**Full-size humanoid to demonstrate our roller screw actuators**

**Who needs it and why**
- Our sales team shows planetary roller screw actuators at trade fairs. Buyers don't see on a bench what they do in a robot.
- We want a full-size humanoid on a wheeled stand that gestures all day. It needn't walk, and its fingers needn't move.

**What it shows**
- All three thrust classes of our range at work: 600 N, 4,000 N and 8,000 N peak.
- Visitors see actuators moving in both arms and legs, in a body that still reads as human.

**Motion**
- From hanging straight: shoulder 80° forward, elbow 80°, hip 40° forward, knee 95°.
- Hands and feet tilt about two axes, at least 12° each way.
- An arm rises to 80° within 1 s.
- Each hand holds 1 kg at arm's length for as long as a gesture lasts.

**Size and handling**
- 1.55 to 1.95 m from sole to crown; nothing above 2.2 m.
- Base at most 800 mm wide and 950 mm deep.
- At most 85 kg with the stand.
- It doesn't tip with all limbs forward, both hands loaded and a 50 N push on the head.

**Supply and surroundings**
- One 230 V, 10 A socket; 2 kW for drives and controls.
- Indoor halls with ordinary dust, eight hours a day.

**Safety**
- Staff stop it from outside the barrier.
- Nothing moves at power-up until staff start it, and no joint has to search for its position.
- Without power a raised limb may sink, but not drop.

**Volume and cost**
- Three a year.
- At most €60,000 each, including a year's share of any tooling.
- Processes and suppliers are open.

**Design reasoning**

**What the limbs ask for**

The worst load on an arm is the straight arm held level with 1 kg. I estimate 4 kg for the upper arm, 1.6 kg for the forearm and 0.4 kg for the hand. About the shoulder that gives 9.81 × (4 × 0.16 + 1.6 × 0.41 + 0.4 × 0.63 + 1 × 0.63) = 21 N m. A straight leg of 15 kg, raised 45°, asks about 36 N m of the hip. Neither is much for this range, so room and travel will settle the layout more than strength.

**Hanging it up without hiding it**

A gantry with a post beside each arm would carry the robot, but the posts would stand in the side view, where the actuators are best seen. I use one upright that runs up inside the trunk as its spine: slotted profile, 80 × 40, on a base of rails 40 mm high, 700 wide and 800 deep. A beam on top carries the arms and the neck, and a bar at hip height carries the legs. With the hip pins at 1,088 mm, straight legs leave the soles 248 mm above the floor, 128 above the rails.

**A screw that fits inside a thigh**

In an ordinary screw actuator the nut travels along a turning screw, and the motor sits behind that travel. For the 8,000 N class this adds the motor's 66 mm of laminations and two 7 mm windings to a unit that is otherwise 253.5 mm from eye to eye. It would be 334 mm shut, and the thigh is only 390 mm between its hinges. With its crank 43 mm above the knee, the upper eye would sit about 12 mm below the hip pin, and rise into the belly as the thigh swings forward. So I invert it: the long nut is the rotor, with the magnets bonded onto it, and the rod with its rollers travels inside the motor. A four-point contact bearing at the rod end takes thrust both ways, and the rear bearing floats. Two flats on the rod slide in a bronze bush and keep it from turning.

The three sizes are 40, 56 and 76 mm in diameter. The large one has a lead of 2 mm, so 120 mm/s needs 3,600 rpm, and 8,000 N needs 8 × 2 / 2π / 0.78 = 3.3 N m from the motor.

**Which class goes where**

At 90° the shoulder's lever has shrunk to 20 mm, so 21 N m needs about 1,050 N. The small class is rated at 240 N and drops out. The medium one is rated at 1,600 N and gives 32 N m there. Its crank is 40 mm long: the range of −30° to 90° already uses 70 of the 72 mm of stroke, so a longer crank would cost travel. The elbow takes the same size.

On force alone, hip and knee would manage with the medium size too. They get the large one because the brief wants that class at work, and the thigh has room for two.

For wrist and ankle I could stack one axis on the other, each with its own actuator. The second would then have to ride in the hand or foot, and even the small unit is 149 mm long. Instead, two actuators lie side by side and push a cross-jointed hand or foot: together for one axis, against each other for the other. That makes four small units in the forearms, eight medium in upper arms and calves, and four large in the thighs.

**Bones between the actuators**

A load-bearing skin would hide what we sell, so each upper arm and thigh has a bone in its middle, with one actuator in front and one behind. The arm bone is milled from 7075, 36 mm wide, and only 17 deep at its neck, where the actuators leave no more. I estimate 140 MPa in it at peak thrust, still to be tested. Cheeks, anchor plates, forearm plates and shank plates are flat, so they are laser-cut from 7075 and reamed. Dowel holes are reamed through both mates, and those sets stay together.

The main hinges run on needle bearings, with case-hardened 16MnCr5 pins. Rod ends ride on ground 42CrMo4 pins. In the elbow a 10 mm pin spans the forearm's 46 mm gap: 2,000 N × 22.5 mm / 98 mm³ = 458 MPa at peak. At the ankle the eye's middle stands 12 mm outside the foot bracket: 4,000 × 12 / 98 = 489 MPa. The steel yields at 750 or more, so I keep 10 mm; the nuts' preload and fatigue must still be worked in.

**A skin for three robots a year**

The skin has 16 different nylon pieces. Even at €5,000 a mould, tooling would come to €80,000, or €27,000 a robot in the first year, nearly half the target. I print them in PA12, then fill and paint them. Printing also allows closed curves and inner bosses without draft. The shells of upper arm, forearm and thigh are 2.5 mm thick and split lengthwise, so they come off without unpinning a joint; the shank's is a single piece, open at the back. They have long windows, and the right upper arm and thigh go without their outer halves.

The same sum rules out castings and extrusion dies. Actuator housings and caps are turned from 7075, and the stand is sawn from stock profile with bought brackets and castors. Motors, roller screws, bearings, rod ends and servo drives are bought.

**Power, angles and stopping**

Four large actuators at peak thrust and full speed would ask 4 × 8,000 × 0.12 = 3,840 W. The supply gives 2,000 W, so the controller must share it out. A fused branch feeds each limb, and power and CAN run from actuator to actuator through keyed plugs with slack at the joints. Each drive sits in its actuator's rear cap, which keeps the motor leads short.

Homing moves are ruled out. A magnet on each rotor gives the angle, and a turn counter, sized but not drawn yet, works without a supply. Holding brakes would lengthen 16 actuators and cost money. Instead, a relay in each drive shorts the motor when power goes. I estimate that a raised limb then sinks at about 3° a second. A hand-held station on a 5 m lead carries stop, reset, start and pause. Reset and power-up only arm the drives.

**Putting it together**

Actuators are closed and tested first. Each limb is then built on the bench from hand or foot upward, and its chain is plugged in before the half shells go on. Legs hang on two shoulder screws each, arms on two M6 screws and two dowels. Four trunk shells close over the electrics, and the head goes on last. For service, the chain's plugs are reached from outside the rear cap.

**Check against the brief**

- Thrust classes and visibility: met; all three work, and every limb has open areas.
- Travel: met; shoulder 90°, elbow 90°, hip 45°, knee 110° (asked: 80, 80, 40 and 95). The smallest tilt is the foot's 15° each way, against 12.
- Arm to 80° in 1 s: met on speed; 51 mm at 120 mm/s takes 0.42 s, which leaves the rest for ramps.
- 1 kg a hand: met at the shoulder's worst angle, 21 N m against 32 rated. Heating over eight hours is to be tested.
- Height: met; 1,736 mm from sole to crown (limit 1,950), 1,984 from floor to crown, and 1,638 + 10 + 243 + 196 = 2,087 at the fingertips with a forearm straight up, below 2,200.
- Base: met; 700 wide, and about 824 deep with the front castors turned outward, within 800 × 950.
- Mass: met by estimate, 75 kg of the 85 allowed.
- Tipping: met by calculation. Loaded limbs give 115 N m and the push 99, against 75 × 9.81 × 0.37 = 272 about the front wheels. Sway of the upright is to be tested.
- Supply: open. If the supply unit is 90% efficient and has a power factor near 1, 2,000 W draws 9.7 A at a full 230 V, but 10.7 A at 10% less mains voltage, over the socket's 10. The draw is to be tested. The unit must reach 97%, or the buyer agree to a current limit at about 1,860 W, which I have yet to ask.
- Dust: to be tested; I expect about IP40 for the actuators, but the trunk is open below, so its bare distribution board still needs a protective coating.
- Eight hours a day: not shown; the life of screws, bearings and moving cables must be calculated.
- Stop: met; the station on its 5 m lead drops two contactors in series. Start and no homing: provided for by the circuit and the encoders, but the controller's start lock and the turn counting are to be tested. Sinking without power: to be tested.
- Cost: not costed. Printed skin, flat plates and stock profile serve it, but quotes must show €60,000 or less before release.

Some weak spots stay open. With toes pointed and the knee nearly straight, a foot swinging back can meet the stand's gusset, so the controller lifts the toes first; a lower gusset has to be drawn. The wrists have stops only at the ends of their actuators' strokes, and rely on the controller before that; the wrist cross needs stops of its own. The open linkages can pinch, so the robot runs behind a barrier, whose distance is to be settled with the buyer.

design.py (build123d, millimetres) builds the pieces and their assembly, and ends with product, the parts list, where each made piece names the folder of its shop programs. Part 1 of 4:

FILE: design.py
"""Full-size humanoid that demonstrates planetary roller screw actuators, on its wheeled stand."""

import functools
import math
from bisect import bisect
from itertools import accumulate
from types import SimpleNamespace

from build123d import *


# ---------------------------------------------------------------- sizes
# In every link x runs to the robot's left, y to its back and z up; the origin is the link's upper hinge, and pairs are (y, z).

X, Y, Z = Vector(1, 0, 0), Vector(0, 1, 0), Vector(0, 0, 1)
LOW = (Align.CENTER, Align.CENTER, Align.MIN)
HIGH = (Align.CENTER, Align.CENTER, Align.MAX)
PITCH = {2: 0.4, 2.5: 0.45, 3: 0.5, 4: 0.7, 5: 0.8, 6: 1, 8: 1.25, 10: 1.5, 12: 1.75}  # ISO metric coarse
CLEAR = {2: 2.4, 2.5: 2.9, 3: 3.4, 4: 4.5, 5: 5.5, 6: 6.6, 8: 9}  # ISO 273 medium
HEAD = {2: (3.8, 1.5), 2.5: (4.5, 2), 3: (5.5, 2.5), 4: (7, 3), 5: (8.5, 4), 6: (10, 5), 8: (13, 6), 10: (16, 8)}  # ISO 4762: head, key
BUTTON = {4: (7.6, 2.2, 2.5)}  # ISO 7380: head, height, key
FLATS = {5: 8, 8: 13, 10: 16, 12: 18}  # nuts, across flats
THIN_NUT = {5: 2.5, 8: 4, 10: 5}  # ISO 4035: height
WASHER = {5: (5.3, 10, 1), 6: (6.4, 12, 1.6), 8: (8.4, 16, 1.6), 10: (10.5, 20, 2), 12: (13, 24, 2.5)}  # ISO 7089: bore, outside, thickness
FITTED = SimpleNamespace(d=10, long=60, thread=8, stud=13, neck=(6.25, 2.8), head=(16, 7), key=5)  # ISO 7379 shoulder screw
LOCK_NUT = {5: (4.7, 6.2), 8: (6.8, 9.2), 10: (8.4, 11.4), 12: (10.8, 14.4)}  # ISO 7040: hexagon, overall
LEAD_IN = 0.5
FIT = 0.04  # comes off a spigot or a pin
PLAY = 0.1  # on each side of a hub in its fork

POSE = {
    "left": dict(shoulder=14, elbow=54, wrist_yaw=28, wrist_pitch=-6, hip=6, knee=5, ankle_pitch=-20, ankle_roll=9),
    "right": dict(shoulder=-13, elbow=5, wrist_yaw=-7, wrist_pitch=-7, hip=25, knee=25, ankle_pitch=-20, ankle_roll=0),
}
# The ranges are the controller's. Two to four degrees beyond them the actuators of shoulder, elbow, hip and knee meet their own buffers, and the
# ankle's cross rolls onto its bracket. With its toes pointed a foot would meet the stand's gusset, so the controller lifts them to swing a leg back.
RANGE = dict(shoulder=(-30, 90), elbow=(0, 90), wrist_yaw=(-20, 35), wrist_pitch=(-35, 35),
             hip=(-20, 45), knee=(0, 110), ankle_pitch=(-35, 25), ankle_roll=(-15, 15))

# Stand, of 40-series profile with 8 mm slots.
PROFILE, SLOT, SLOT_LIP, SLOT_DEEP, SLOT_WIDE, CORE = 40, 8.2, 4.5, 12.2, 20, 6.8
STAND_W, STAND_D, DECK = 700, 800, 120
SIDE_RAIL_X, POST_Y, POST_TOP = 300, 30, 1660
POST_FRONT, POST_BACK = POST_Y - PROFILE / 2, POST_Y + PROFILE / 2
CORNER = SimpleNamespace(reach=40, high=40, wide=36, wall=6, rib=3, holes=(22,))
GUSSET = SimpleNamespace(reach=90, high=100, wide=38, wall=6, rib=3, holes=(26, 66))
CASTOR = SimpleNamespace(high=DECK - PROFILE, wheel=46, tread=22, trail=20, head=50, stem=11, axle=8, gap=26, cheek=11)
CASTORS = [(-262, -380, -105), (262, -380, -140), (-SIDE_RAIL_X, 320, -110), (SIDE_RAIL_X, 320, -110)]  # x, y, swivel
TRAY_W, TRAY_T, TRAY_FRONT = 350, 5, 160
END_RAIL_Y = (STAND_D - PROFILE) / 2
TRAY_SCREWS = [(x, y) for x in (-157, 157) for y in (POST_Y, END_RAIL_Y)]
SUPPLY, SUPPLY_AT, SUPPLY_HOLES = (295, 127, 41), (0, 310), (250, 90)
INLET, CONNECTOR, SWITCH_Y = (23, 15.5, 18), (30, 20, 32), 32  # IEC 60320 C14 and C13: the nose and the grip; the mains switch beside them
STOP_AT, STOP_BOX, STOP_GLAND = (720, 10), (72, 230, 56), 22  # the stop station, on its lead
STOP_BUTTON_Y, PUSH_BUTTONS_Y, MODE_KEY_Y = -82, (-30, 6, 42), 82  # on its lid: emergency stop; reset, start and pause; the key for off, set-up and show
SERVICE_SOCKET = (8.4, 7.7, 9)  # USB type B, in its free end
TIES, TIE = (420, 680, 934, 984, 1034), (3.6, 1.2)  # heights on the upright; the strap's section
ARM_TIE_AT, LINK_D, LINK_TURNS = 99, 2.6, (39, 45, 51)  # along the right shoulder's actuator; the wires under that tie, and where they lie round it
CLIP_Y, EARTH_Y = 330, 260  # on the side rails: the clips of the cord and of the stop station's lead, and the earth stud
CONTACT_WASHER = (5.1, 12.2, 1.1)
RISER_D, CORD_D, PLUG_AT = 10, 7.6, (-560, 190)  # the cord and the stop station's lead are thicker than their clips' bore

# Trunk frame.
SHOULDER = (258, 10, 1638)
HIP = (119, 10, 1088)
BEAM_T, BEAM_W, BEAM_Y = 15, 26, 26
BEAM_SCREWS, BEAM_DOWELS = (10, 38), [(-5.5, 19), (5.5, 29)]  # behind the shoulder pin; the dowels also across the block
BEAM_PAD = (30, 45)  # the beam's wider ends: their length, and how far they reach behind the pin
NECK_POST_D, NECK_POST_TOP, NECK_Y, NECK_DOWEL = 26, 1812, 22, 9.5
NECK_SCREWS = (1780, 1800)
PELVIS_H, PELVIS_D, PELVIS_Z = 30, 40, 8  # the bar's section, and its middle above the hip pin
PELVIS_SCREWS = (50, 70)  # behind the hip pin
CHASSIS_T, CHASSIS_Z = 5, (1225, 1630)
CHASSIS_SCREWS = [(x, z) for x in (-20, 20) for z in (1240, 1616)]
CHEST_BOSSES = [(s * x, z) for s in (-1, 1) for x, z in ((105, 1600), (130, 1505))]
BELLY_BOSSES = [(s * x, z) for s in (-1, 1) for x, z in ((105, 1420), (92, 1255))]
BOSS_HOLE = 4.8  # ISO 273 coarse for M4, since the printed halves' bosses lie far apart
BOARD_SIZE, BOARD_Z, BOARD_LIFT, PCB = (130, 80), 1470, 8, 1.6
BOARD_HOLES = [(s * x, y) for s in (-1, 1) for x, y in ((60, -35), (60, 35), (15, -15))]
BOARD_INLET, BOARD_BRAKE, BOARD_BUS, BOARD_LEG, BOARD_ARM = (0, -29), (0, 8), (0, 32), (44, -29), (44, 27)  # its sockets
EAR, EAR_T = 11, 3.5  # the mounting ears of the bought modules
MODULES = {  # width, height, depth; then x, z of each copy
    "Controller": ((110, 66, 30), [(0, 1565)]),
    "Contactor": ((40, 50, 48), [(-36, 1385), (36, 1385)]),
    "Fuse holder": ((24, 50, 22), [(0, 1385)]),
    "Precharge unit": ((28, 50, 22), [(78, 1385)]),
    "Safety relay": ((60, 45, 55), [(-46, 1322)]),
    "Converter": ((60, 45, 24), [(46, 1322)]),
    "Brake unit": ((100, 36, 28), [(0, 1274)]),
    "Terminal block": ((36, 22, 20), [(57, 1240)]),
}

# Inverted roller screw actuators: z runs from the rear eye along the rod
# Plugs of the power and bus chain: width and height of the nose, how deep it goes in; the hood's width, length and thickness
CHAIN_PLUG = SimpleNamespace(nose=(10.6, 4.6), deep=6, hood=(12, 14, 7), amps=30)
WRIST_PLUG = SimpleNamespace(nose=(7.6, 3.4), deep=4, hood=(9, 9, 5), amps=15)
SOCKET_WALL, WINDOW_GAP, HOOD_GAP, KEY, BLANK_T = 1, 0.6, 0.3, 1, 1.5  # the last is the head of a blanking plug
# Side-entry plugs that lie on the drive's rear face: width and height, the grip's length, how deep the nose goes in, the socket's wall, the wires' pitch
LARGE_PHASES = SimpleNamespace(size=(11.6, 5), grip=7, deep=6, wall=0.8, pitch=3.5, slot=(15, 5.6), amps=30)  # slot: its way through the bearing bracket
MEDIUM_PHASES = SimpleNamespace(size=(10, 4.2), grip=5, deep=5, wall=0.7, pitch=3, slot=(13, 5), amps=15)
SMALL_PHASES = SimpleNamespace(size=(9, 3), grip=2.5, deep=3, wall=0.5, pitch=2, slot=(12, 4), amps=6.5)
ENCODER_PLUG = SimpleNamespace(size=(8, 3), grip=2, deep=3.2, wall=0.5, pitch=1, slot=(9.4, 4))  # JST SH; slot: its way through the drive
ENCODER_WIRE, BEND = 0.8, 3.15  # cables bend with so many diameters' radius
LARGE = SimpleNamespace(
    name="Large", d=76, body=200, shut=253.5, stroke=96, lead=2, thrust=8000, rated=3200, speed=120, amps=30,
    cap=36, cap_bore=61, diaphragm=6, boss=(18, 5), pocket=14, flange=3, nose=32, snout=62, lid=11, seam=(73, 1.5), bolt=3, circle=70, rear_bolt=16, front_bolt=16,
    stator=(64, 44, 66), winding=7, nut=(35, 25), thread=1.5, ring=12, rod=15, flats=13, rollers=10, roller=26, collar=2.5, buffer=6, pad=2.5, pivot=4,
    main=(55, 10), rear=(25, 37, 7), bush=22, press=0.08, play=0.12, eye=(30, 11, 22, 14, 12), shank=1, stud=10, engage=13, spanner=41,
    plug=CHAIN_PLUG, phases=LARGE_PHASES, wire=2.7)
MEDIUM = SimpleNamespace(
    name="Medium", d=56, body=182, shut=232, stroke=72, lead=2, thrust=4000, rated=1600, speed=120, amps=15,
    cap=40, cap_bore=43, diaphragm=5, boss=(15, 4), pocket=8, flange=3, nose=21, snout=44, lid=11, seam=(92, 3), bolt=2.5, circle=50.5, rear_bolt=30, front_bolt=16,
    stator=(45, 33, 56), winding=6, nut=(25, 20), thread=1, ring=10, rod=12, flats=10.5, rollers=10, roller=28, collar=2, buffer=4, pad=1.5, pivot=3,
    main=(42, 9), rear=(20, 32, 7), bush=18, press=0.06, play=0.11, eye=(26, 8, 19, 12, 10), shank=1, stud=8, engage=11, spanner=30,
    plug=CHAIN_PLUG, phases=MEDIUM_PHASES, wire=1.8)
SMALL = SimpleNamespace(
    name="Small", d=40, body=113, shut=149, stroke=38, lead=3.5, thrust=600, rated=240, speed=300, amps=6,
    cap=27, cap_bore=29, diaphragm=4, boss=(9, 3), pocket=5, flange=3, nose=18, snout=30, lid=8, seam=None, bolt=2, circle=35.5, rear_bolt=20, front_bolt=12,
    stator=(31, 22, 32), winding=4, nut=(17, 13), thread=1, ring=10, rod=8, flats=7, rollers=8, roller=16, collar=1.5, buffer=3, pad=1, pivot=2,
    main=(26, 5), rear=(12, 21, 5), bush=12, press=0.04, play=0.1, eye=(16, 4, 12, 8, 6), shank=2.5, stud=5, engage=7, spanner=19,
    plug=WRIST_PLUG, phases=SMALL_PHASES, wire=1.4)
SIZES = (LARGE, MEDIUM, SMALL)
SPIGOT, REAR_SPIGOT, WEB, LIP, WIPER, AIR_GAP, BOND = 2, 4, 3, 1.5, 1.5, 0.5, 0.05
NIP, FLOAT = 0.2, 0.5  # the gap under the front cap, so that it clamps the main bearing; the rear bearing's end float
MEMBRANE, CAP_PLAY, SEAM_DEEP = 1, 0.15, 0.5  # the skin that closes the rear cap between its spokes; the cap's play on its spigot; the groove round a housing
WIPER_SQUEEZE, WIPER_GRIP = 0.2, 0.2  # by the bush, and on the rod
BUSH_FLANGE, BUSH_MOUTH = 1.5, 0.8  # its thickness; the lead-in, over the rod's diameter. Pressing takes 0.55 of the press from the play, and leaves 0.08
PLUG_D, PLUG_L, PLUG_HEAD, MAGNET, PLUG_POCKET = 8, 5, (13, 6), (6, 2.5), 6.05
DRIVE_LIFT, SPANNER_L, UNDERCUT = 8, 4.5, (0.5, 1)  # the drive's standoffs; the retaining nut's flats; the long nut's groove, under the bearing and beyond it
# Each stroke ends on two buffers, and neither can tighten like a jam nut. The front one stands still on the guide bush, and meets a collar of the rod,
# which doesn't turn. The rear one turns with the long nut, and meets the rod's end only through the small hardened pivot of a thrust pad.
# A joint that uses less of the stroke has stop rings: under the rear buffer, and on the rod's collar.
# The working ranges end 1 mm (Medium) and 2 mm (Large) short of the buffers, which is more than the rotor needs to stop from full speed.
CIRCLIP, CARRIER = 1, 2  # the ring that keeps the rollers on the rod's end, and their carrier rings
PIVOT_H, PAD_SPIGOT, STOP_GAP = 1, 1, 0.6  # the pad's cone and its spigot in the buffer; what the stops are smaller than the long nut's bore
STOP_RINGS = {"Medium stop ring": (MEDIUM, 5.4), "Hip stop ring": (LARGE, 24.5)}
STOP_RINGS_OF = dict(shoulder=(None, None), elbow=("Medium stop ring",) * 2, wrist=(None, None),
                     hip=(None, "Hip stop ring"), knee=(None, None), calf=("Medium stop ring",) * 2)
ENCODER_D, ENCODER_FLAT, ENCODER_HOLES, SENSOR_ROOM, ENCODER_SOCKET = 27, 10.5, 20, 15, (0, -8)
TURN_COUNTER = (13, 6, 5)  # the multi-turn module under the encoder board
for a in SIZES:
    a.neck = a.eye[0] / 2 + a.shank + THIN_NUT[a.stud]  # from an eye's centre to the face that its stud is screwed into
    a.back = a.neck + a.boss[1]  # the rear cap's face
    a.floor = a.back + a.diaphragm
    a.joint = a.neck + a.cap  # where the rear cap meets the bearing bracket
    a.tube = a.joint + a.flange
    a.driver = a.joint - REAR_SPIGOT - 2 * PCB - DRIVE_LIFT  # the servo drive's rear face
    a.port = a.driver + PCB + SOCKET_WALL + a.plug.nose[1] / 2  # the middle of its sockets
    a.socket = a.cap_bore / 2 - 1.5  # their mouths, from the axis
    a.front = a.neck + a.body
    a.mouth = a.front - a.nose  # the front cap's shoulder
    a.rim = a.mouth - NIP
    a.seat = a.mouth - SPIGOT - a.main[1]  # the main bearing's shoulder
    a.stack = a.seat - WEB - 2 - a.winding  # the laminations' front end
    a.tail = a.tube + 1  # the long nut's rear end
    a.bush_start = a.front - a.lid
    a.stop = a.bush_start - a.buffer  # the front buffer's face, which ends the stroke
    a.nut_end = a.stop - 0.5
    a.rod_start = a.stop - a.stroke - a.collar - a.roller
    a.bottom = a.rod_start - PIVOT_H - a.pad - a.buffer  # the long nut's floor
    a.rear_heads, a.front_heads = a.tube + 2 * a.bolt - a.rear_bolt, a.mouth - 2 * a.bolt + a.front_bolt
    a.pocket_circle = (a.boss[0] + a.cap_bore) / 2 - 1
    a.slot_y = a.stator[0] / 2 + 0.1 - a.phases.slot[1] / 2  # the slot for the phases and their plug
    a.leads_y = a.slot_y - (a.phases.slot[1] - a.wire) / 2 + 0.3
PORT_TURNS = (45, 135)

# Arm.
ARM_T, ARM_CHEEK = 24, 6
ARM_W, ARM_SPAN, ARM_SEAT_R = ARM_T + 2 * ARM_CHEEK, (-242, -50), 2
ELBOW, ELBOW_ANCHOR, SHOULDER_ANCHOR = (-10, -300), (-54, -33), (45, -265)
SHOULDER_CRANK, ELBOW_CRANK = (36.5, -17), (-29, -30)
TOP_SCREWS, TOP_DOWELS = [(-14, -24), (-16, -40)], [(-28, -31), (-5, -33)]  # two dowels in each plate carry the actuators' moment
LOW_SCREWS, LOW_DOWELS = [(0, -260), (0, -272)], [(0, -251), (0, -281)]
ARM_EYE_RING = 11.4  # the rear eyes of its actuators are so wide that the spacers keep the cases from rolling their plugs onto the bone
ARM_SHELL_SCREWS = [(-11 + 4 * k, -110 - 48 * k) for k in range(3)]
FOREARM_L, FOREARM_GAP, FOREARM_T = 243, 46, 5
WRIST_ANCHORS = [(-23, -76.5), (23, -81.5)]
FOREARM_SHELL_SCREWS = [(0, -104 - 30 * k) for k in range(4)]
FOREARM_STANDOFF, FOREARM_STANDOFF_D = (-2, -34), 12
WRIST_AXIS = (8, -10)  # the pitch axis, outboard of and below the yaw axis
WRIST_CRANK = (-5.5, 25, -3)
BALL_STUD = SimpleNamespace(thread=6, collar=9.5, cone=3, crown=4.5, key=3)  # its neck is as thick as its thread
YOKE_GAP, YOKE_T, YOKE_FLOOR, YOKE_BASE = 18, 6, -21, -27
HAND_SCREWS, YOKE_L = (-1, 11), 24

# Leg.
LEG_T, LEG_CHEEK, LEG_GAP = 30, 8, 32
KNEE, KNEE_ANCHOR, HIP_ANCHOR = (-2, -390), (-55, -92), (62, -303)
HIP_CRANK, KNEE_CRANK = (58, -30), (-36, 43)
ANCHOR_DOWELS, ANCHOR_SCREW = [(47, 33), (49, 7)], (48, 20)  # from the anchor's eye
THIGH_SHELL_SCREWS = [(-2 + 2 * k, -144 - 31 * k) for k in range(4)]
THIGH_SHELL_HOLE = (22, -315, 4)  # over the knee: across, height, diameter
SHANK_L, CALF_ANCHOR, CALF_X, STANDOFF_D = 365, (29, -103), 30, 20
SHANK_BLOCKS, SHANK_BLOCK, SHANK_BLOCK_Y, SHANK_BLOCK_HOLES = (-75, -240), (20, 44), -28, 28
ANKLE_DROP, ANKLE_GAP, ANKLE_CRANK = 18, 38, (45, -10)
FOOT_BRACKET_W, FOOT_LUG, FOOT_FLOOR, FOOT_BASE, CRANK_LUG = 36, 8, -34, -48, 11
ROLL_STOP, KEEL = 16, (11.5, 13.5)  # where the cross's bevels lie on the bracket's floor; its keel's half length, and depth under the roll pin
FOOT_SCREWS, FOOT_SEAT, SOLE = (-10, 10, 40), 8, -85

# A hinge pin's lock nut sets the side play. Screws are of class 12.9 (button heads 10.9); every thread without a nylon insert takes threadlocker.
# Pins: shank, grip, thread, head, key. Needle bearings: bore, outside, width. Flanged bushes: the same, and the flange.
PINS = {
    "Shoulder pin": (12, ARM_T + 2 * ARM_CHEEK, 10, 18, 6), "Elbow pin": (12, FOREARM_GAP + 2 * FOREARM_T, 10, 18, 6),
    "Leg pin": (17, LEG_GAP + 2 * LEG_CHEEK, 12, 24, 8), "Ankle pitch pin": (10, LEG_GAP + 2 * LEG_CHEEK, 8, 15, 5),
    "Ankle roll pin": (10, ANKLE_GAP + 2 * FOOT_LUG, 8, 15, 5), "Wrist yaw pin": (6, FOREARM_GAP + 2 * FOREARM_T, 5, 9, 3),
    "Wrist pitch pin": (6, YOKE_GAP + 2 * YOKE_T, 5, 9, 3),
}
THRUST_T, CUP_PRESS, DOWEL_PRESS = 0.8, 0.04, 0.03  # the seats of drawn cups and dowels in light alloy are so much smaller
BLOCK_T, BLOCK_TOP = ARM_T - 2 * (THRUST_T + PLAY), 22
# Each rod end rides on a ground pin whose thread lies outside the cheeks. At peak thrust it bends with 490 MPa at most (calf; elbow 460, knee 390).
EYE_PINS = {
    "Shoulder eye pin": (10, BLOCK_T, 8, 16, 4), "Arm eye pin": (10, ARM_T + 2 * ARM_CHEEK, 8, 16, 4),
    "Elbow eye pin": (10, FOREARM_GAP + 2 * FOREARM_T, 8, 16, 4), "Wrist eye pin": (6, FOREARM_GAP + 2 * FOREARM_T, 5, 10, 3),
    "Leg eye pin": (12, LEG_GAP + 2 * LEG_CHEEK, 10, 20, 5), "Calf pin": (10, 2 * CALF_X + MEDIUM.eye[3], 8, 13, 4),
}
PINS |= EYE_PINS
NEEDLE_PINS, CALF_COLLAR = ("Shoulder pin", "Elbow pin", "Leg pin"), (8.2, 13, 4)  # the collar is a narrow washer that lets the eye tilt
ARM_NEEDLE, LEG_NEEDLE = (12, 16, 10), (17, 23, 12)
WRIST_BUSH, ANKLE_BUSH = (6, 8, 8, 12), (10, 12, 12, 18)
# Stepped sleeves are pressed into the cheeks from within. Those at an eye reach through, so that the pin's nut clamps steel on steel.
SLEEVE_WALL, SLEEVE_PRESS, EYE_PLAY = 1.5, 0.04, 0.05  # the play on each side of a ball, which the nut draws shut
SLEEVES = {  # bore, the spigot's length, the flange's diameter and length, and its lead-in
    "Arm eye spacer": (10, ARM_CHEEK, 21, (ARM_T - MEDIUM.eye[3]) / 2 - EYE_PLAY, 1),
    "Elbow eye spacer": (10, FOREARM_T, 17, (FOREARM_GAP - MEDIUM.eye[3]) / 2 - EYE_PLAY, 1),
    "Wrist eye spacer": (6, FOREARM_T, 12, (FOREARM_GAP - SMALL.eye[3]) / 2 - EYE_PLAY, 1.5),
    "Anchor eye spacer": (12, LEG_CHEEK + (LEG_GAP - LEG_T) / 2, 20, (LEG_T - LARGE.eye[3]) / 2 - EYE_PLAY, 1.5),
    "Crank eye spacer": (12, LEG_CHEEK, 20, (LEG_GAP - LARGE.eye[3]) / 2 - EYE_PLAY, 1.5),
    "Ankle eye spacer": (10, 12, 17, CALF_X - (FOOT_BRACKET_W + MEDIUM.eye[3]) / 2, 2),
    "Arm thrust sleeve": (12, ARM_CHEEK, 23, THRUST_T, 0.3),
    "Elbow thrust sleeve": (12, FOREARM_T, 22, (FOREARM_GAP - ARM_T) / 2 - PLAY, LEAD_IN),
    "Leg thrust sleeve": (17, LEG_CHEEK, 31, THRUST_T, 0.3),
}
SEAT = {d: d + 2 * SLEEVE_WALL for d in (6, 10, 12, 17)}  # the reamed hole for a pin's sleeve

# Skin. Upright rows are z, half width, front, back, fullness (back, front), widest line.
WALL, LIMB_WALL, SEAM = 3, 2.5, 0.1
TRUNK_SPLIT, CHEST_LINE, CHEST_LAP = 2, [(54, 1558, 24), (116, 1462, 32)], 4
RIM, BEVEL = 3.5, (10, 4.5)  # how much thicker the wall is at a lower edge; the width and depth of that edge's bevel
CHEST = [(1440, 187, -111, 116, (2.4, 2.8), 22), (1530, 195, -113, 120, (2.4, 2.8), 22), (1590, 200, -106, 118, (2.4, 2.7), 22),
         (1630, 203, -95, 110, (2.4, 2.6), 21), (1662, 202, -82, 101, (2.3, 2.4), 20), (1685, 190, -71, 91, (2.1, 2.2), 18),
         (1706, 163, -60, 80, (2, 2), 15), (1723, 130, -51, 70, (2, 2), 12), (1735, 88, -45, 60, (2, 2), 9),
         (1743, 65, -44, 55, (2, 2), 7), (1756, 52, -40, 50, (2, 2), 6), (1769, 41, -36, 46, (2, 2), 5)]
BREAST, BREAST_LEAN, BREAST_DEEP = (0, -93.5, 1634), 20, 2.5  # the sunken panel on the breastbone
BREAST_PANEL = [(-56, -23, 7), (56, -23, 7), (64, 28, -42), (0, 16, 13), (-64, 28, -42)]
BREAST_BOSS = (1613, -100.5, 24)  # the low dome in that panel: its height, its crown and its radius
COLLAR_HOLLOW = SimpleNamespace(at=(76, -54, 1702), out=(0.2, -0.8, 0.6), along=(0.85, 0.45, 0.3), radii=(240, 56), deep=2.5)  # over each collar bone
BELLY = [(1105, 139, -90, 92, (2.4, 2.7), 22), (1180, 150, -99, 99, (2.4, 2.7), 22), (1250, 159, -102, 103, (2.4, 2.8), 22),
         (1370, 173, -103, 107, (2.4, 2.8), 22), (1440, 179, -103, 108, (2.4, 2.8), 22), (1530, 187, -105, 112, (2.4, 2.8), 22),
         (1590, 192, -98, 110, (2.4, 2.7), 22)]
HEM = [(48, 1169, 90), (118, 1126, 45)]  # x, z and radius of the arch's corners
ARMHOLE, ARMHOLE_AT, ARMHOLE_R, COLLAR_X = (76, 89), (16, 1634.5), 24, 205
SKULL = [(1759, 20, -88, -44, (2, 2), -66), (1765, 33, -98, -12, (2, 2), -52), (1778, 45, -105, 20, (2, 2.1), -38), (1800, 57, -112, 40, (2, 2.1), -28),
         (1830, 70, -118, 60, (2, 2.1), -22), (1865, 80, -121, 80, (2.1, 2.1), -18), (1895, 82, -120, 87, (2.1, 2.1), -17), (1984, 82, -120, 87, (2.1, 2.1), -17)]
SKULL_DOME, SKULL_WALL, VISOR_T, VISOR_END = 88, 4.5, 2, -8
NECK = [(1769, 40, -35, 45, (2, 2), 5), (1790, 39, -36, 43, (2, 2), 4), (1822, 44, -44, 47, (2, 2), 2)]
VISOR_TOP = [(0, 1899), (18, 1904), (45, 1916), (70, 1913), (95, 1900)]
VISOR_LOW = [(0, 1818), (24, 1823), (45, 1842), (62, 1861), (76, 1869), (95, 1871)]
UPPER_ARM = [(-292, 36, -76, 66, (2.6, 2.6), -4), (-230, 38.5, -85, 75, (2.6, 2.6), -4), (-130, 38, -81, 74, (2.6, 2.6), -4),
             (-50, 38, -78, 72, (2.6, 2.6), -4), (-12, 36, -73, 66, (2.6, 2.6), -4)]
FOREARM = [(-236, 34, -43, 43, (2.3, 2.3), 0), (-190, 36, -43, 43, (2.3, 2.3), 0), (-130, 40, -45, 45, (2.4, 2.4), 0),
           (-70, 44, -51, 49, (2.5, 2.5), 0), (-10, 45, -52, 48, (2.5, 2.5), 0)]
THIGH = [(-398, 47, -84, 66, (2.6, 2.9), 0), (-345, 49, -93, 84, (2.6, 2.7), 0), (-290, 51, -102, 92, (2.6, 2.6), 0),
         (-180, 51, -88, 95, (2.6, 2.4), 0), (-95, 50, -79, 94, (2.6, 2.4), 0), (3, 48, -72, 88, (2.6, 2.4), 0)]
SHANK = [(-340, 45, -66, 40, (2.4, 2.3), -10), (-280, 45, -67, 42, (2.4, 2.3), -10), (-180, 50, -73, 52, (2.4, 2.3), -10),
         (-100, 57, -80, 64, (2.5, 2.3), -9), (-55, 60, -83, 68, (2.5, 2.3), -8), (-18, 60, -84, 68, (2.5, 2.3), -8)]
LAY = {"Chest front": Rot(0, 0, 45), "Chest back": Rot(0, 0, 45), "Belly front": Rot(-55, 0, 0), "Belly back": Rot(0, 0, 45),  # in the printer's chamber
       "Thigh shell left half": Rot(0, 40, 0), "Thigh shell right half": Rot(0, -40, 0)}
# Left hand and foot. Rows are the place along, both sides across, both sides in depth.
PALM = [(-118, 1, 23, -41, 39, 2.6), (-95, -2, 24, -42, 40, 2.6), (-70, -7, 26, -40, 38, 2.5), (-45, -12, 27, -34, 33, 2.4), (-21, -12, 26, -29, 29, 2.4)]
FINGERS = [((12, -29, -93), (13, -44, -185), 10.5, 8), ((12, -9, -95), (13, -12, -196), 10.5, 8),
           ((12, 10, -93), (12, 14, -184), 10, 7.5), ((12, 28, -87), (11, 37, -158), 9.5, 7)]  # root, tip and their radii
THUMB = ((4, -11, -30), (-14, -58, -138), [(0, 14, 0), (24, 19, -5), (50, 17, -10), (76, 12, -8), (100, 10.5, -4), (120.5, 9.5, 0)])  # along, radius, bow
FOOT = [(-63, -29, 29, SOLE, -8, (2.4, 3.5), -68), (-20, -32, 33, SOLE, 2, (2.6, 3.5), -68), (30, -36, 38, SOLE, 2, (2.5, 3.5), -69),
        (62, -37, 42, SOLE, -15, (2.2, 3.5), -70), (96, -41, 48, SOLE, -36, (2.1, 3.5), -72), (130, -45, 52, SOLE, -51, (2.2, 3.2), -73),
        (166, -44, 48, SOLE, -60, (2.3, 3), -73)]
TOES = [((-27, -125, -67), (-29, -202, -71), 15.5, 13.5), ((-3, -128, -67), (-3, -199, -75), 10.5, 9), ((14, -124, -68), (16, -191, -75), 10, 8.5),
        ((29, -118, -70), (32, -180, -76), 9.5, 8), ((40, -108, -73), (46, -165, -76), 9, 7.5)]


# ---------------------------------------------------------------- sketches, holes and lofts


def belt(corners):
    """A face whose rim runs anticlockwise round circles (u, v, r), like a belt: r is negative in a hollow and 0 at a sharp corner."""
    spans = []
    for (u0, v0, r0), (u1, v1, r1) in zip(corners, corners[1:] + corners[:1]):
        heading = math.atan2(v1 - v0, u1 - u0) - math.asin((r1 - r0) / math.hypot(u1 - u0, v1 - v0))
        out = Vector(math.sin(heading), -math.cos(heading))
        spans.append((Vector(u0, v0) + out * r0, Vector(u1, v1) + out * r1))
    edges = []
    for (a, b), (c, _), corner in zip(spans, spans[1:] + spans[:1], corners[1:] + corners[:1]):
        edges.append(Edge.make_line(a, b))
        if corner[2]:
            edges.append(Edge.make_tangent_arc(b, b - a, c))
    return Face(Wire(edges))


def rounded_polygon(corners):
    """A face through corners (u, v, r), each rounded with its radius."""
    face = Face(Wire.make_polygon([(u, v) for u, v, _ in corners]))
    for u, v, r in corners:
        if r:
            face = face.fillet_2d(r, [face.vertices().sort_by_distance((u, v, 0))[0]])
    return face


def chamfered(corners):
    """The corners (r, z) of a turned section; one with a third number is chamfered by so much."""
    out = []
    for before, (r, z, *chamfer_size), after in zip(corners[-1:] + corners[:-1], corners, corners[1:] + corners[:1]):
        for other in (before, after) if chamfer_size else ():
            way = (Vector(*other[:2]) - Vector(r, z)).normalized() * chamfer_size[0]
            out.append((r + way.X, z + way.Y))
        if not chamfer_size:
            out.append((r, z))
    return out


def half_section(corners):
    return Plane.XZ * Face(Wire.make_polygon(chamfered(corners)))


def ring_section(bore, outside, z0, z1, edge=0):
    more = (edge,) if edge else ()
    return [(bore / 2, z0, *more), (outside / 2, z0, *more), (outside / 2, z1, *more), (bore / 2, z1, *more)]


def drilled(at, along, d, depth):
    return dict(at=tuple(at), along=tuple(along), d=d, depth=depth)


def reamed(at, along, d, depth):
    return dict(drilled(at, along, round(d - 0.2, 1), depth), ream=d, countersink=d + 2 * LEAD_IN)


def tapped(at, along, size, depth):
    return dict(drilled(at, along, round(size - PITCH[size], 2), depth + 3 * PITCH[size]), tap=size, tap_depth=depth)


def right_through(kind, at, along, size, length):
    return dict(kind(at, along, size, length), depth=length, through=True)


def cut_holes(holes):
    """Cuts the holes in the part that is being built."""
    for hole in holes:
        with Locations(Plane(hole["at"], z_dir=hole["along"])):
            d = hole.get("ream", hole["d"])
            Cylinder(d / 2, hole["depth"], align=LOW, mode=Mode.SUBTRACT)
            if "tap" in hole:
                Cylinder(hole["tap"] / 2, hole["tap_depth"], align=LOW, mode=Mode.SUBTRACT)
            if "countersink" in hole:
                with Locations(*[Pos(), Pos(0, 0, hole["depth"]) * Rot(180, 0, 0)][:1 + hole.get("through", 0)]):
                    Cone(hole["countersink"] / 2, d / 2, (hole["countersink"] - d) / 2, align=LOW, mode=Mode.SUBTRACT)


def around(diameter, count=4, start=0):
    return [(diameter / 2 * math.cos(a), diameter / 2 * math.sin(a)) for a in (math.radians(start + k * 360 / count) for k in range(count))]


def grid(width, height):
    return [(s * width / 2, t * height / 2) for s in (-1, 1) for t in (-1, 1)]


def section(x, y0, y1, z0, z1, n, mid):
    """The outline across X at x: y0 to y1 wide at height mid, z0 to z1 high. n: 2 is an ellipse, 3 is full; (above, below)."""
    y, half, edges = (y0 + y1) / 2, (y1 - y0) / 2, []
    for high, power in zip((z1 - mid, z0 - mid), n):
        turns = [k * math.pi / 200 for k in range(201)]
        fine = [Vector(x, y + half * math.copysign(abs(math.cos(t)) ** (2 / power), math.cos(t)), mid + high * (abs(math.sin(t)) ** (2 / power) if 0 < t < turns[-1] else 0)) for t in turns]
        run = [0, *accumulate((b - a).length for a, b in zip(fine, fine[1:]))]
        spots = [(bisect(run, s := run[-1] * k / 12) - 1, s) for k in range(1, 12)]
        points = [fine[0], *(fine[i] + (fine[i + 1] - fine[i]) * ((s - run[i]) / (run[i + 1] - run[i])) for i, s in spots), fine[-1]]
        ways = [Vector(0, 0, math.copysign(run[-1] / 12, way * high)) for way in (1, -1)]
        edges.append(Edge.make_spline(points, ways, parameters=list(range(13)), scale=False))
    return Wire(edges)


def domed(row, depth):
    """Rows that close an end over depth."""
    x, y0, y1, z0, z1, n, mid = row
    y = (y0 + y1) / 2
    return [(x + depth * (1 - math.sqrt(1 - f * f)), y + (y0 - y) * f, y + (y1 - y) * f, mid + (z0 - mid) * f, mid + (z1 - mid) * f, n, mid)
            for f in (0.12, 0.2, 0.3, 0.4, 0.5, 0.6, 0.7, 0.8, 0.87, 0.93, 0.97, 0.99, 1)]


def even(rows, count):
    """Rows at even steps, on curves that pass through the given ones and never overshoot them."""
    flat = [(*r[:5], *(r[5] if isinstance(r[5], tuple) else (r[5], r[5])), r[6]) for r in rows]
    steps = [math.hypot(b[0] - a[0], max(abs(v - u) for u, v in zip(a[1:5], b[1:5]))) for a, b in zip(flat, flat[1:])]
    rates = [[(v - u) / h for u, v in zip(a, b)] for a, b, h in zip(flat, flat[1:], steps)]
    slopes = [rates[0], *([2 * p * q / (p + q) if p * q > 0 else 0 for p, q in zip(a, b)] for a, b in zip(rates, rates[1:])), rates[-1]]
    out = []
    for i in range(count):
        s, k = i * sum(steps) / (count - 1), 0
        while k < len(steps) - 1 and s > steps[k]:
            s, k = s - steps[k], k + 1
        t, h = s / steps[k], steps[k]
        r = [(1 + 2 * t) * (1 - t) ** 2 * a + t * (1 - t) ** 2 * h * p + t * t * (3 - 2 * t) * b + t * t * (t - 1) * h * q
             for a, b, p, q in zip(flat[k], flat[k + 1], slopes[k], slopes[k + 1])]
        out.append((*r[:5], (r[5], r[6]), r[7]))
    return out


def lofted(rows, at, wall=0, start=0, end=0, count=12):
    """A smooth solid along the x of `at` through rows (x, y0, y1, z0, z1, n, mid); start and end are the depths of domed ends.
    With a wall it is the room inside, which runs past an open end."""
    rows = [(*r[:6], r[6] if len(r) > 6 else (r[3] + r[4]) / 2) for r in rows]
    if wall:
        near = [(rows[max(k - 1, 0)], rows[min(k + 1, len(rows) - 1)]) for k in range(len(rows))]
        rows = [(r[0], *(r[i] + wall * math.hypot(1, (b[i] - a[i]) / (b[0] - a[0])) * (1 if i % 2 else -1) for i in range(1, 5)), *r[5:]) for r, (a, b) in zip(rows, near)]
    for way, depth in ((1, start), (-1, end)):
        first, *rest = rows[::way]
        first = (first[0] + way * (wall if depth else -bool(wall)), *first[1:])
        rows = ((domed(first, way * (depth - wall)) if depth else [first]) + rest)[::way]
    return Solid.make_loft([at * section(*r) for r in even(rows, count)])


UPRIGHT = Plane((0, 0, 0), x_dir=Z, z_dir=Y)
FORWARD = Plane((0, 0, 0), x_dir=-Y, z_dir=Z)
FRONTAL = Plane.XZ  # its normal points forward


def upright(rows, wall=0, **more):
    return lofted([(z, -half, half, *rest) for z, half, *rest in rows], UPRIGHT, wall, **more)


def digit(root, tip, rows):
    """A finger or toe with a round tip; rows are the place along it, its radius and its bow."""
    way = Vector(tip) - Vector(root)
    plane = Plane(root, x_dir=way, z_dir=X.cross(way))
    return lofted([(x, -r, r, bow - r, bow + r, 2.1) for x, r, bow in rows], plane, end=rows[-1][1] * 1.1, count=26)


def jointed_digit(root, tip, r0, r1):
    length = math.dist(root, tip)
    return digit(root, tip, [(length * f, r0 + (r1 - r0) * f + knuckle, 0) for f, knuckle in ((0, -1.5), (0.25, 0), (0.4, -0.4), (0.56, 0.4), (0.7, -0.2), (1, 0.3))])


def prism(face, plane, start, end):
    return Solid.extrude(plane.offset(start) * face, plane.z_dir * (end - start))


def across(corners):
    """A cut right across a limb, through corners (y, z, r)."""
    return prism(rounded_polygon(corners), Plane.YZ, -250, 250)


def thickened(rows, below, front_below=0):
    """Rows for the room of a shell whose wall is thicker under a height, and in front under a second."""
    return [(z, half - RIM, front + RIM, back - RIM, *rest) if z < below else (z, half, front + RIM * (z < front_below), back, *rest) for z, half, front, back, *rest in rows]


def bevel(half):
    """A wedge that bevels the lower edge of a half of the trunk."""
    underside = [face for face in half.faces() if face.geom_type in (GeomType.PLANE, GeomType.CYLINDER) and face.normal_at().Z < -0.2]
    skin = half.faces().filter_by(GeomType.BSPLINE).edges()
    rim = Wire([edge for face in underside for edge in face.edges() if edge in skin])
    (wide, deep), wedges = BEVEL, []
    for k in range(61):
        at, along = rim @ (k / 60), rim % (k / 60)
        at += along * 3 * ((k == 60) - (k == 0))
        out = along.cross(Z).normalized()
        out *= math.copysign(1, out.dot(at - Y * TRUNK_SPLIT))
        up = out.cross(along)
        up *= math.copysign(1, up.Z)
        wedges.append(Wire.make_polygon([at + up * wide * u + out * deep * v for u, v in ((2, 1), (-0.3, -1.3), (-0.3, 1))]))
    return Solid.make_loft(wedges)


def aslant(shell, lay):
    """A long shell as it lies across the printer's chamber."""
    with BuildPart() as piece:
        add(lay * shell)
    return piece.part


def peg(d, start, end):
    way = Vector(end) - Vector(start)
    return Solid.make_cylinder(d / 2, way.length, Plane(start, z_dir=way))


# ---------------------------------------------------------------- skin: printed in PA12, filled and painted


def trunk_zone(line, other_z, front):
    """The front or back half of the trunk between a line (x, z, r), mirrored about the middle, and the height other_z."""
    edge = [*line, (260, line[-1][1], 0), (260, other_z, 0)]
    face = rounded_polygon(edge + [(-x, z, r) for x, z, r in edge[::-1]])
    return prism(face, FRONTAL, SEAM - TRUNK_SPLIT, 200) if front else prism(face, FRONTAL, -200, -TRUNK_SPLIT - SEAM)


def trunk_bosses(spots, front):
    """Bosses that reach in to the chassis plate, and their holes: inserts in front, counterbores behind."""
    if front:
        face = POST_FRONT - CHASSIS_T
        return [peg(14, (x, face, z), (x, -150, z)) for x, z in spots], [peg(5, (x, face, z), (x, face - 10, z)) for x, z in spots]
    holes = [peg(d, (x, y, z), (x, 150, z)) for x, z in spots for d, y in ((BOSS_HOLE, POST_FRONT), (9, POST_FRONT + 5))]
    return [peg(14, (x, POST_FRONT, z), (x, 150, z)) for x, z in spots], holes


def armhole(grow, start, end):
    (w, h), (y, z) = ARMHOLE, ARMHOLE_AT
    corners = [(y + s * (w / 2 + grow), z + t * (h / 2 + grow), ARMHOLE_R + grow) for s, t in ((-1, -1), (1, -1), (1, 1), (-1, 1))]
    return prism(rounded_polygon(corners), Plane.YZ, start, end)


@functools.cache
def chest_bodies():
    return upright(CHEST, count=48), upright(thickened(CHEST, 1600, 1740), WALL, count=48)


@functools.cache
def belly_bodies():
    return upright(BELLY), upright(thickened(BELLY, 1200), WALL)


def chest_relief(outside):
    """What is sunk into the chest's front: the panel, round its dome, and the two hollows."""
    plane = Plane(BREAST, x_dir=X, z_dir=(-Y).rotate(Axis.X, -BREAST_LEAN))
    flanks = Solid.make_loft([plane.offset(lift) * belt([(u, v, r + grow) for u, v, r in BREAST_PANEL]).outer_wire() for lift, grow in ((2, 8), (-8, -4))])
    z, crown, r = BREAST_BOSS
    dome = Solid.make_sphere(r, Plane(Vector(0, crown, z) - plane.z_dir * r, x_dir=Y))
    h = COLLAR_HOLLOW
    out, (long, wide) = Vector(h.out).normalized(), h.radii
    centre = Plane(Vector(h.at) + out * (wide - h.deep), x_dir=Vector(h.along) - out * out.dot(Vector(h.along)), z_dir=out)
    half = Face(Wire([Edge.make_ellipse(long, wide, start_angle=0, end_angle=180), Edge.make_line((-long, 0), (long, 0))]))
    hollow = centre * Solid.revolve(half, 360, Axis.X)
    return [flanks.cut(Pos(0, BREAST_DEEP, 0) * outside).cut(dome), hollow, hollow.mirror(Plane.YZ)]


def make_chest(front):
    outside, room = chest_bodies()
    bosses, holes = trunk_bosses(CHEST_BOSSES, front)
    zone = trunk_zone(CHEST_LINE if front else [(260 - 1, CHEST_LINE[-1][1], 0)], 1800, front)
    with BuildPart() as chest:
        add(outside.fuse(armhole(WALL + 1, -COLLAR_X, COLLAR_X)) & zone.fuse(*bosses))
        add(room.cut(*bosses), mode=Mode.SUBTRACT)
        add([bevel(outside & zone), armhole(0, -260, -150), armhole(0, 150, 260), *holes], mode=Mode.SUBTRACT)
        for sunk in chest_relief(outside) if front else ():
            add(sunk, mode=Mode.SUBTRACT)
    return chest.part


def make_belly(front):
    outside, room = belly_bodies()
    bosses, holes = trunk_bosses(BELLY_BOSSES, front)
    line = CHEST_LINE if front else [(260 - 1, CHEST_LINE[-1][1], 0)]
    zone = trunk_zone([(x + CHEST_LAP * bool(r), z + CHEST_LAP, r) for x, z, r in line], 1000, front) & trunk_zone(HEM, 1800, front)
    with BuildPart() as belly:
        add(outside & zone.fuse(*bosses))
        add([room.cut(*bosses), *holes], mode=Mode.SUBTRACT)
        add(bevel(outside & zone), mode=Mode.SUBTRACT)
    return belly.part


@functools.cache
def skull(wall=0):
    return upright(SKULL, wall, end=SKULL_DOME, count=32)


def visor_zone(grow):
    edges = []
    for half, lift in ((VISOR_TOP, grow), (VISOR_LOW, -grow)):
        edges.append(Edge.make_spline([Vector(x, z + lift) for x, z in [(-x, z) for x, z in half[:0:-1]] + half]))
    edges += [Edge.make_line(edges[0] @ t, edges[1] @ t) for t in (0, 1)]
    return prism(Face(Wire(edges)), FRONTAL, -VISOR_END - grow, 150)


def make_head():
    neck_z = NECK[0][0]
    floor = NECK_POST_TOP + WALL
    with BuildPart() as head:
        add(skull().cut(peg(94, (0, 5, neck_z), (0, 5, neck_z - 20))).fuse(upright(NECK, count=6)))
        add(skull(SKULL_WALL).split(Plane.XY.offset(neck_z + 9)).cut(peg(44, (0, NECK_Y, neck_z), (0, NECK_Y, floor))), mode=Mode.SUBTRACT)
        add(visor_zone(0.2).cut(skull(VISOR_T + SEAM)), mode=Mode.SUBTRACT)
        with Locations((0, NECK_Y, neck_z)):  # socket for the neck post
            Cylinder(NECK_POST_D / 2 + 0.15, NECK_POST_TOP - neck_z, align=LOW, mode=Mode.SUBTRACT)
            Cylinder(6, floor - neck_z + 1, align=LOW, mode=Mode.SUBTRACT)  # lets the powder out
        seat = NECK_Y + NECK_POST_D / 2 + 4
        add([peg(d, (0, y, z), (0, 80, z)) for z in NECK_SCREWS for d, y in ((CLEAR[4], NECK_Y), (7.6, seat))], mode=Mode.SUBTRACT)
    return head.part


def make_visor():
    with BuildPart() as visor:
        add(skull() & visor_zone(0))
        add(skull(VISOR_T), mode=Mode.SUBTRACT)
    return visor.part


def limb_half(rows, cuts, screws, foot, seat, size, *ports):
    """The half of a limb's shell on the +x side, with counterbored bosses that stand on the frame at x = foot."""
    bosses = [peg(HEAD[size][0] + 4.5, (foot, y, z), (80, y, z)) for y, z in screws]
    holes = [peg(d, (x, y, z), (80, y, z)) for y, z in screws for d, x in ((CLEAR[size], 0), (HEAD[size][0] + 0.6, foot + seat))]
    with BuildPart() as shell:
        add(upright(rows).split(Plane.YZ.offset(SEAM)))
        add(upright(rows, LIMB_WALL).cut(*bosses), mode=Mode.SUBTRACT)
        add([*map(across, cuts), *holes, *ports], mode=Mode.SUBTRACT)
    return shell.part


@functools.cache
def make_upper_arm_shell():
    front_window = [(-120, -45, 0), (-44, -45, 24), (-44, -210, 24), (-120, -210, 0)]
    rear_window = [(120, -52, 0), (22, -52, 20), (30, -250, 14), (120, -250, 0)]
    shoulder = [(-42, 0, 0), (-10, -24, 20), (120, -30, 0), (120, 0, 0)]
    elbow = [(-120, -240, 0), (-56, -244, 30), (10, -287, 20), (120, -280, 0), (120, -320, 0), (-120, -320, 0)]
    port = peg(18, (15, *ELBOW_ANCHOR), (60, *ELBOW_ANCHOR))  # over the actuator's pin
    return limb_half(UPPER_ARM, [front_window, rear_window, shoulder, elbow], ARM_SHELL_SCREWS, ARM_W / 2, 5, 4, port)


@functools.cache
def make_forearm_shell():
    windows = [[(s * 80, -95, 0), (s * 24, -95, 14), (s * 21, -212, 16), (s * 80, -212, 0)] for s in (-1, 1)]
    elbow = [(-80, -88, 0), (42, -16, 10), (80, -16, 0), (80, 0, 0), (-80, 0, 0)]
    return limb_half(FOREARM, [*windows, elbow], FOREARM_SHELL_SCREWS, FOREARM_GAP / 2 + FOREARM_T, 3, 3)


@functools.cache
def make_thigh_shell():
    front_window = [(-130, -106, 0), (-42, -106, 34), (-42, -270, 40), (-130, -270, 0)]
    hip = [(-130, 20, 0), (-130, -34, 0), (9, 0, 6), (22, -44, 20), (130, -44, 0), (130, 20, 0)]
    rear_and_knee = [(130, -80, 0), (42, -80, 24), (42, -315, 30), (14, -378, 20), (-30, -397, 20), (-130, -393, 0), (-130, -420, 0), (130, -420, 0)]
    x, z, d = THIGH_SHELL_HOLE
    return limb_half(THIGH, [front_window, hip, rear_and_knee], THIGH_SHELL_SCREWS, LEG_T / 2, 5, 4, peg(d, (x, -60, z), (x, -120, z)))


def make_other_half(shell):
    with BuildPart() as other:
        add(mirror(shell, Plane.YZ, mode=Mode.PRIVATE))
    return other.part

def make_shank_shell():
    face = SHANK_BLOCK_Y - SHANK_BLOCK[0] / 2
    bosses = [peg(14, (0, face, z), (0, -100, z)) for z in SHANK_BLOCKS]
    calf = [(100, -10, 0), (14, -10, 0), (44, -70, 20), (44, -95, 6), (-26, -95, 24), (-26, -304, 12), (8, -304, 8), (8, -330, 8), (-12, -342, 0), (-12, -360, 0), (100, -360, 0)]
    notch = rounded_polygon([(-40, -350, 0), (40, -350, 0), (0, -262, 10)])
    groove = rounded_polygon([(-24, -38, 0), (-16, -118, 6), (16, -118, 6), (24, -38, 0), (20.5, -38, 0), (13, -114.5, 3), (-13, -114.5, 3), (-20.5, -38, 0)])
    dimple = rounded_polygon([(-17, -128, 3), (-15, -163, 4), (15, -163, 4), (17, -128, 3)])
    with BuildPart() as shell:
        add(upright(SHANK))
        add(upright(SHANK, WALL).cut(*bosses), mode=Mode.SUBTRACT)
        add([across(calf), prism(notch, FRONTAL, 20, 120)], mode=Mode.SUBTRACT)
        below_skin = upright(SHANK, 1.2)
        add([prism(mark, FRONTAL, 55, 120).cut(below_skin) for mark in (groove, dimple)], mode=Mode.SUBTRACT)
        add([peg(5, (0, face, z), (0, face - 10, z)) for z in SHANK_BLOCKS], mode=Mode.SUBTRACT)
    return shell.part


@functools.cache
def make_left_hand():
    with BuildPart() as hand:
        add(lofted(PALM, UPRIGHT, start=16, count=20))
        for finger in FINGERS:
            add(jointed_digit(*finger))
        add(digit(*THUMB))
        with Locations((sum(HAND_SCREWS) / 2, 0, YOKE_BASE)):  # seat of the wrist yoke
            Box(YOKE_L + 0.4, YOKE_GAP + 2 * YOKE_T + 0.4, 20, align=LOW, mode=Mode.SUBTRACT)
        cut_holes([drilled((x, 0, YOKE_BASE), -Z, 5, 10) for x in HAND_SCREWS])
    return hand.part


@functools.cache
def make_left_foot():
    collar = [(90, -25, 0), (-4, -25, 20), (-44, -9, 0), (-80, -9, 0), (-80, 20, 0), (90, 20, 0)]
    with BuildPart() as foot:
        add(lofted(FOOT, FORWARD, start=30, end=20, count=28))
        for toe in TOES:
            add(jointed_digit(*toe))
        add(across(collar), mode=Mode.SUBTRACT)
        pocket = [(80, FOOT_BASE, 0), (80, 10, 0), (-70, 10, 0), (-64, -29, 6), (-28, -29, 0), (-28, FOOT_BASE, 0)]  # open at the heel
        add(prism(rounded_polygon(pocket), Plane.YZ, -FOOT_BRACKET_W / 2 - 0.3, FOOT_BRACKET_W / 2 + 0.3), mode=Mode.SUBTRACT)
        cut_holes([drilled((0, y, SOLE - 1), Z, d, depth) for y in FOOT_SCREWS for d, depth in ((CLEAR[6], 40), (WASHER[6][1] + 0.6, FOOT_BASE - FOOT_SEAT - SOLE + 1))])
    return foot.part


# ---------------------------------------------------------------- actuator: made pieces


def housing_section(a):
    r, bore, seat = a.d / 2, (a.stator[0] + BOND) / 2, a.main[0] / 2
    return [(bore, a.tube, 0.4), (r, a.tube, 0.4), (r, a.rim, 0.4), (seat, a.rim, LEAD_IN), (seat, a.seat), (seat - 2, a.seat),
            (seat - 2, a.seat - WEB), (bore - 1.2, a.seat - WEB), (bore - 1.2, a.stack), (bore, a.stack)]


def housing_holes(a):
    return [tapped((x, y, z), way, a.bolt, 2 * a.bolt + 1) for z, way in ((a.tube, Z), (a.rim, -Z)) for x, y in around(a.circle)]


def make_housing(a):
    with BuildPart() as housing:
        revolve(half_section(housing_section(a)), Axis.Z)
        if a.seam:
            revolve(half_section(ring_section(a.d - 2 * SEAM_DEEP, a.d + 1, a.seam[0], sum(a.seam))), Axis.Z, mode=Mode.SUBTRACT)
        cut_holes(housing_holes(a))
    return housing.part


def relief(a):
    """The open pocket of one cap screw's head, on the +x side."""
    r = HEAD[a.bolt][0] / 2 + 0.35
    return belt([(a.circle / 2, 0, r), (a.d / 2 + 10, 0, r)])


def rear_cap_section(a):
    r, bore = a.d / 2, a.cap_bore / 2
    return [(a.stud / 2, a.neck), (a.boss[0] / 2, a.neck, LEAD_IN), (a.boss[0] / 2, a.back), (r, a.back, a.d / 40), (r, a.joint, 0.4),
            (bore, a.joint, LEAD_IN), (bore, a.floor), (a.stud / 2, a.floor)]


def rear_cap_holes(a):
    return [right_through(drilled, (x, y, a.joint), -Z, CLEAR[a.bolt], a.joint - a.rear_heads) for x, y in around(a.circle)]


def spoke_pockets(a):
    """They leave four spokes to carry the strain gauges. They are sunk from within, and a thin skin stays, so that the cap is closed."""
    return [drilled((x, y, a.floor), -Z, a.pocket, a.diaphragm - MEMBRANE) for x, y in around(a.pocket_circle, start=45)]


def window(a):
    """Width and height of the openings through which the plugs reach the drive's sockets."""
    return [size + 2 * WINDOW_GAP for size in a.plug.nose]


def port_plane(a, turn, r):
    """At a port, so far from the axis; its normal points out, and its y along the actuator."""
    return Plane(Rot(0, 0, turn) * Plane((r, 0, a.port), x_dir=Y, z_dir=X).location)


def make_rear_cap(a):
    with BuildPart() as cap:
        revolve(half_section(rear_cap_section(a)), Axis.Z)
        for k in range(4):
            extrude(Pos(0, 0, a.rear_heads) * Rot(0, 0, 90 * k) * relief(a), amount=a.cap, dir=-Z, mode=Mode.SUBTRACT)
        with BuildSketch(*[port_plane(a, turn, a.socket) for turn in PORT_TURNS]):
            SlotOverall(*window(a))
        extrude(amount=a.d / 4, mode=Mode.SUBTRACT)
        cut_holes(rear_cap_holes(a) + spoke_pockets(a))
    return cap.part


def front_cap_section(a):
    """The screws' heads lie on the step beside its snout."""
    r, snout, spigot, room, lip, roof = a.d / 2, a.snout / 2, (a.main[0] - FIT) / 2, a.main[0] / 2 - 2, a.rod / 2 + 1, a.bush_start + BUSH_FLANGE
    return [(room, a.mouth - SPIGOT), (spigot, a.mouth - SPIGOT, LEAD_IN), (spigot, a.mouth), (r, a.mouth, 0.4), (r, a.front_heads, 0.3), (snout, a.front_heads),
            (snout, a.front, a.d / 20), (lip, a.front, 0.3), (lip, a.front - LIP), (a.bush / 2, a.front - LIP), (a.bush / 2, roof, LEAD_IN), (room, roof)]


def front_cap_holes(a):
    return [right_through(drilled, (x, y, a.mouth), Z, CLEAR[a.bolt], a.front_heads - a.mouth) for x, y in around(a.circle)]


def make_front_cap(a):
    with BuildPart() as cap:
        revolve(half_section(front_cap_section(a)), Axis.Z)
        cut_holes(front_cap_holes(a))
    return cap.part


def bracket_section(a):
    r, rear, front, seat, end = a.d / 2, (a.cap_bore - CAP_PLAY) / 2, (a.stator[0] - FIT) / 2, a.rear[1] / 2, a.tail + a.rear[2]
    return [(SENSOR_ROOM / 2, a.joint - REAR_SPIGOT), (rear, a.joint - REAR_SPIGOT, LEAD_IN), (rear, a.joint), (r, a.joint, 0.4), (r, a.tube, 0.4),
            (front, a.tube), (front, end, LEAD_IN), (seat, end, 0.3), (seat, a.tail - FLOAT), (seat - 1.5, a.tail - FLOAT), (seat - 1.5, a.tube), (SENSOR_ROOM / 2, a.tube)]


def bracket_holes(a):
    return [*(drilled((x, y, a.joint), Z, CLEAR[a.bolt], a.flange + 0.5) for x, y in around(a.circle)),
            *(tapped((x, y, a.joint - REAR_SPIGOT), Z, 2, 4.2) for x, y in around(ENCODER_HOLES, 2))]


def make_bearing_bracket(a):
    with BuildPart() as bracket:
        revolve(half_section(bracket_section(a)), Axis.Z)
        with BuildSketch(), Locations((0, a.slot_y)):  # the stator's leads pass here with their plug on
            SlotOverall(*a.phases.slot)
        extrude(amount=a.stack, mode=Mode.SUBTRACT)
        cut_holes(bracket_holes(a))
    return bracket.part


def retaining_nut_section(a):
    r, thread, start = (a.nut[0] + a.main[0] - 1) / 4, a.nut[0] / 2, a.mouth - SPIGOT
    return [(thread, start), (r, start, 0.3), (r, start + a.ring, LEAD_IN), (thread, start + a.ring)]


def make_retaining_nut(a):
    with BuildPart() as nut:
        revolve(half_section(retaining_nut_section(a)), Axis.Z)
        with Locations(*[(0, s * (a.spanner + 10) / 2, a.mouth - SPIGOT + a.ring) for s in (-1, 1)]):  # flats for a spanner
            Box(a.d, 10, SPANNER_L, align=HIGH, mode=Mode.SUBTRACT)
    return nut.part


def stop_section(a, length):
    """A stop ring: it clears the long nut's bore and slips over the rod."""
    return ring_section(a.rod + 0.2, a.nut[1] - STOP_GAP, 0, length, 0.2)


def buffer_section(a):
    return ring_section(a.rod + 1, a.nut[1] - STOP_GAP, 0, a.buffer)


def pad_section(a):
    """It stands on the rear buffer, and rises to its pivot."""
    r, spigot = (a.nut[1] - STOP_GAP) / 2, (a.rod + 0.8) / 2
    return [(0, -PAD_SPIGOT), (spigot, -PAD_SPIGOT, 0.3), (spigot, 0), (r, 0), (r, a.pad, 0.2), (a.pivot / 2, a.pad + PIVOT_H), (0, a.pad + PIVOT_H)]


def bush_section(a, bore):
    """Its flange is the shoulder that it is pressed to, and carries the front buffer."""
    start, end, r, flange = a.bush_start, a.front - LIP - WIPER + WIPER_SQUEEZE, (a.bush + a.press) / 2, a.nut[1] / 2 + 1
    return [(bore / 2, start), (flange, start, 0.2), (flange, start + BUSH_FLANGE), (r, start + BUSH_FLANGE), (r, end, LEAD_IN), (bore / 2, end)]


def rod_section(a, play):
    with BuildSketch(mode=Mode.PRIVATE) as sketch:
        Circle(a.rod / 2 + play)
        Rectangle(2 * a.rod, a.flats + 2 * play, mode=Mode.INTERSECT)
    return sketch.sketch


def make_guide_bush(a):
    bore, mouth = rod_section(a, a.play / 2), (a.rod + BUSH_MOUTH) / 2
    with BuildPart() as bush:
        revolve(half_section(bush_section(a, 0)), Axis.Z)
        extrude(bore, amount=a.front, mode=Mode.SUBTRACT)
        with Locations((0, 0, a.bush_start)):
            Cone(mouth, mouth - 2, 2, align=LOW, mode=Mode.SUBTRACT)
    return bush.part


def make_wiper(a):
    bore = rod_section(a, -WIPER_GRIP)
    with BuildPart() as wiper:
        Cylinder(a.bush / 2, WIPER, align=LOW)
        extrude(bore, amount=WIPER, mode=Mode.SUBTRACT)
    return wiper.part


def plug_section():
    """It slips into the long nut and is bonded, so that the stub under the rear bearing keeps its size."""
    r, head, pocket = (PLUG_D - FIT) / 2, PLUG_HEAD[0] / 2, PLUG_POCKET / 2
    return [(0, MAGNET[1] - PLUG_HEAD[1]), (pocket, MAGNET[1] - PLUG_HEAD[1]), (pocket, -PLUG_HEAD[1]), (head, -PLUG_HEAD[1], LEAD_IN),
            (head, 0, 0.3), (r, 0), (r, PLUG_L, LEAD_IN), (0, PLUG_L)]


def make_magnet_plug():
    with BuildPart() as plug:
        revolve(half_section(plug_section()), Axis.Z)
    return plug.part


def make_encoder_board():
    with BuildPart() as board:
        with BuildSketch():
            Circle(ENCODER_D / 2)
            with Locations((0, ENCODER_FLAT)):  # the motor's leads pass here
                Rectangle(ENCODER_D, ENCODER_D, align=(Align.CENTER, Align.MIN), mode=Mode.SUBTRACT)
            with Locations(*around(ENCODER_HOLES, 2)):
                Circle(1.1, mode=Mode.SUBTRACT)
        extrude(amount=PCB)
    return board.part


# ---------------------------------------------------------------- actuator: bought pieces


def make_turned(corners):
    with BuildPart() as piece:
        revolve(half_section(corners), Axis.Z)
    return piece.part


def make_stator(a):
    (outside, bore, length), end = a.stator, a.stack
    r, inner, coil = outside / 2, bore / 2, outside / 2 - 1.8
    with BuildPart() as stator:
        revolve(half_section(ring_section(bore, outside, end - length, end)), Axis.Z)
        for z0, z1 in ((end - length - a.winding, end - length), (end, end + a.winding)):  # end windings
            revolve(half_section([(inner + 0.6, z0), (coil, z0), (coil, z1), (inner + 0.6, z1)]), Axis.Z)
        with Locations((0, 0, end - length)), PolarLocations(inner, 9):  # slot mouths
            Box(1, r / 12, length, align=LOW, mode=Mode.SUBTRACT)
    return stator.part


def make_magnets(a):
    r, length = a.stator[1] / 2 - AIR_GAP, a.stator[2]
    with BuildPart() as magnets:
        revolve(half_section(ring_section(a.nut[0] + BOND, 2 * r, a.stack - length, a.stack)), Axis.Z)
        with Locations((0, 0, a.stack - length)), PolarLocations(r, 8):  # between the poles
            Box(2, 1, length, align=LOW, mode=Mode.SUBTRACT)
    return magnets.part


def make_long_nut(a):
    r, bore, stub, step, end = a.nut[0] / 2, a.nut[1] / 2, a.rear[0] / 2, a.tail + a.rear[2], a.nut_end
    root, near, far = r - 0.65 * a.thread, a.mouth - SPIGOT - UNDERCUT[0], a.mouth - SPIGOT + UNDERCUT[1]
    with BuildPart() as nut:
        revolve(half_section([(PLUG_D / 2, a.tail), (stub, a.tail, 0.3), (stub, step), (stub + 1.2, step), (r, step + 2), (r, a.stack), (r + 1.4, a.stack),
                              (r + 1.4, a.seat), (r, a.seat), (r, near), (root, near), (root, far), (r, far), (r, end, LEAD_IN), (bore, end),
                              (bore, a.bottom), (PLUG_D / 2, a.bottom)]), Axis.Z)
        with Locations(*[(0, s * (r + 2), a.stack) for s in (-1, 1)]):  # flats that hold it while the retaining nut is tightened
            Box(2 * r, 3, a.seat - a.stack - 2, align=LOW, mode=Mode.SUBTRACT)
    return nut.part


def make_screw_rod(a):
    """The rollers lie between its circlip and its stop collar."""
    r, collar, tip, rollers_end = a.rod / 2, (a.nut[1] - STOP_GAP) / 2, a.shut - a.neck, a.rod_start + a.roller
    start = rollers_end + a.collar + 2
    with BuildPart() as rod:
        revolve(half_section([(0, a.rod_start), (r + CIRCLIP, a.rod_start), (r + CIRCLIP, a.rod_start + CIRCLIP), (r, a.rod_start + CIRCLIP), (r, rollers_end),
                              (collar, rollers_end), (collar, rollers_end + a.collar), (r, rollers_end + a.collar), (r, tip, 0.4), (0, tip)]), Axis.Z)
        with Locations(*[(0, s * (a.flats + a.rod) / 2, start) for s in (-1, 1)]):  # the flats keep it from turning
            Box(a.rod, a.rod, tip - start, align=LOW, mode=Mode.SUBTRACT)
        with Locations((0, 0, tip)):
            Cylinder(a.stud / 2, a.engage + 3, align=HIGH, mode=Mode.SUBTRACT)
    return rod.part
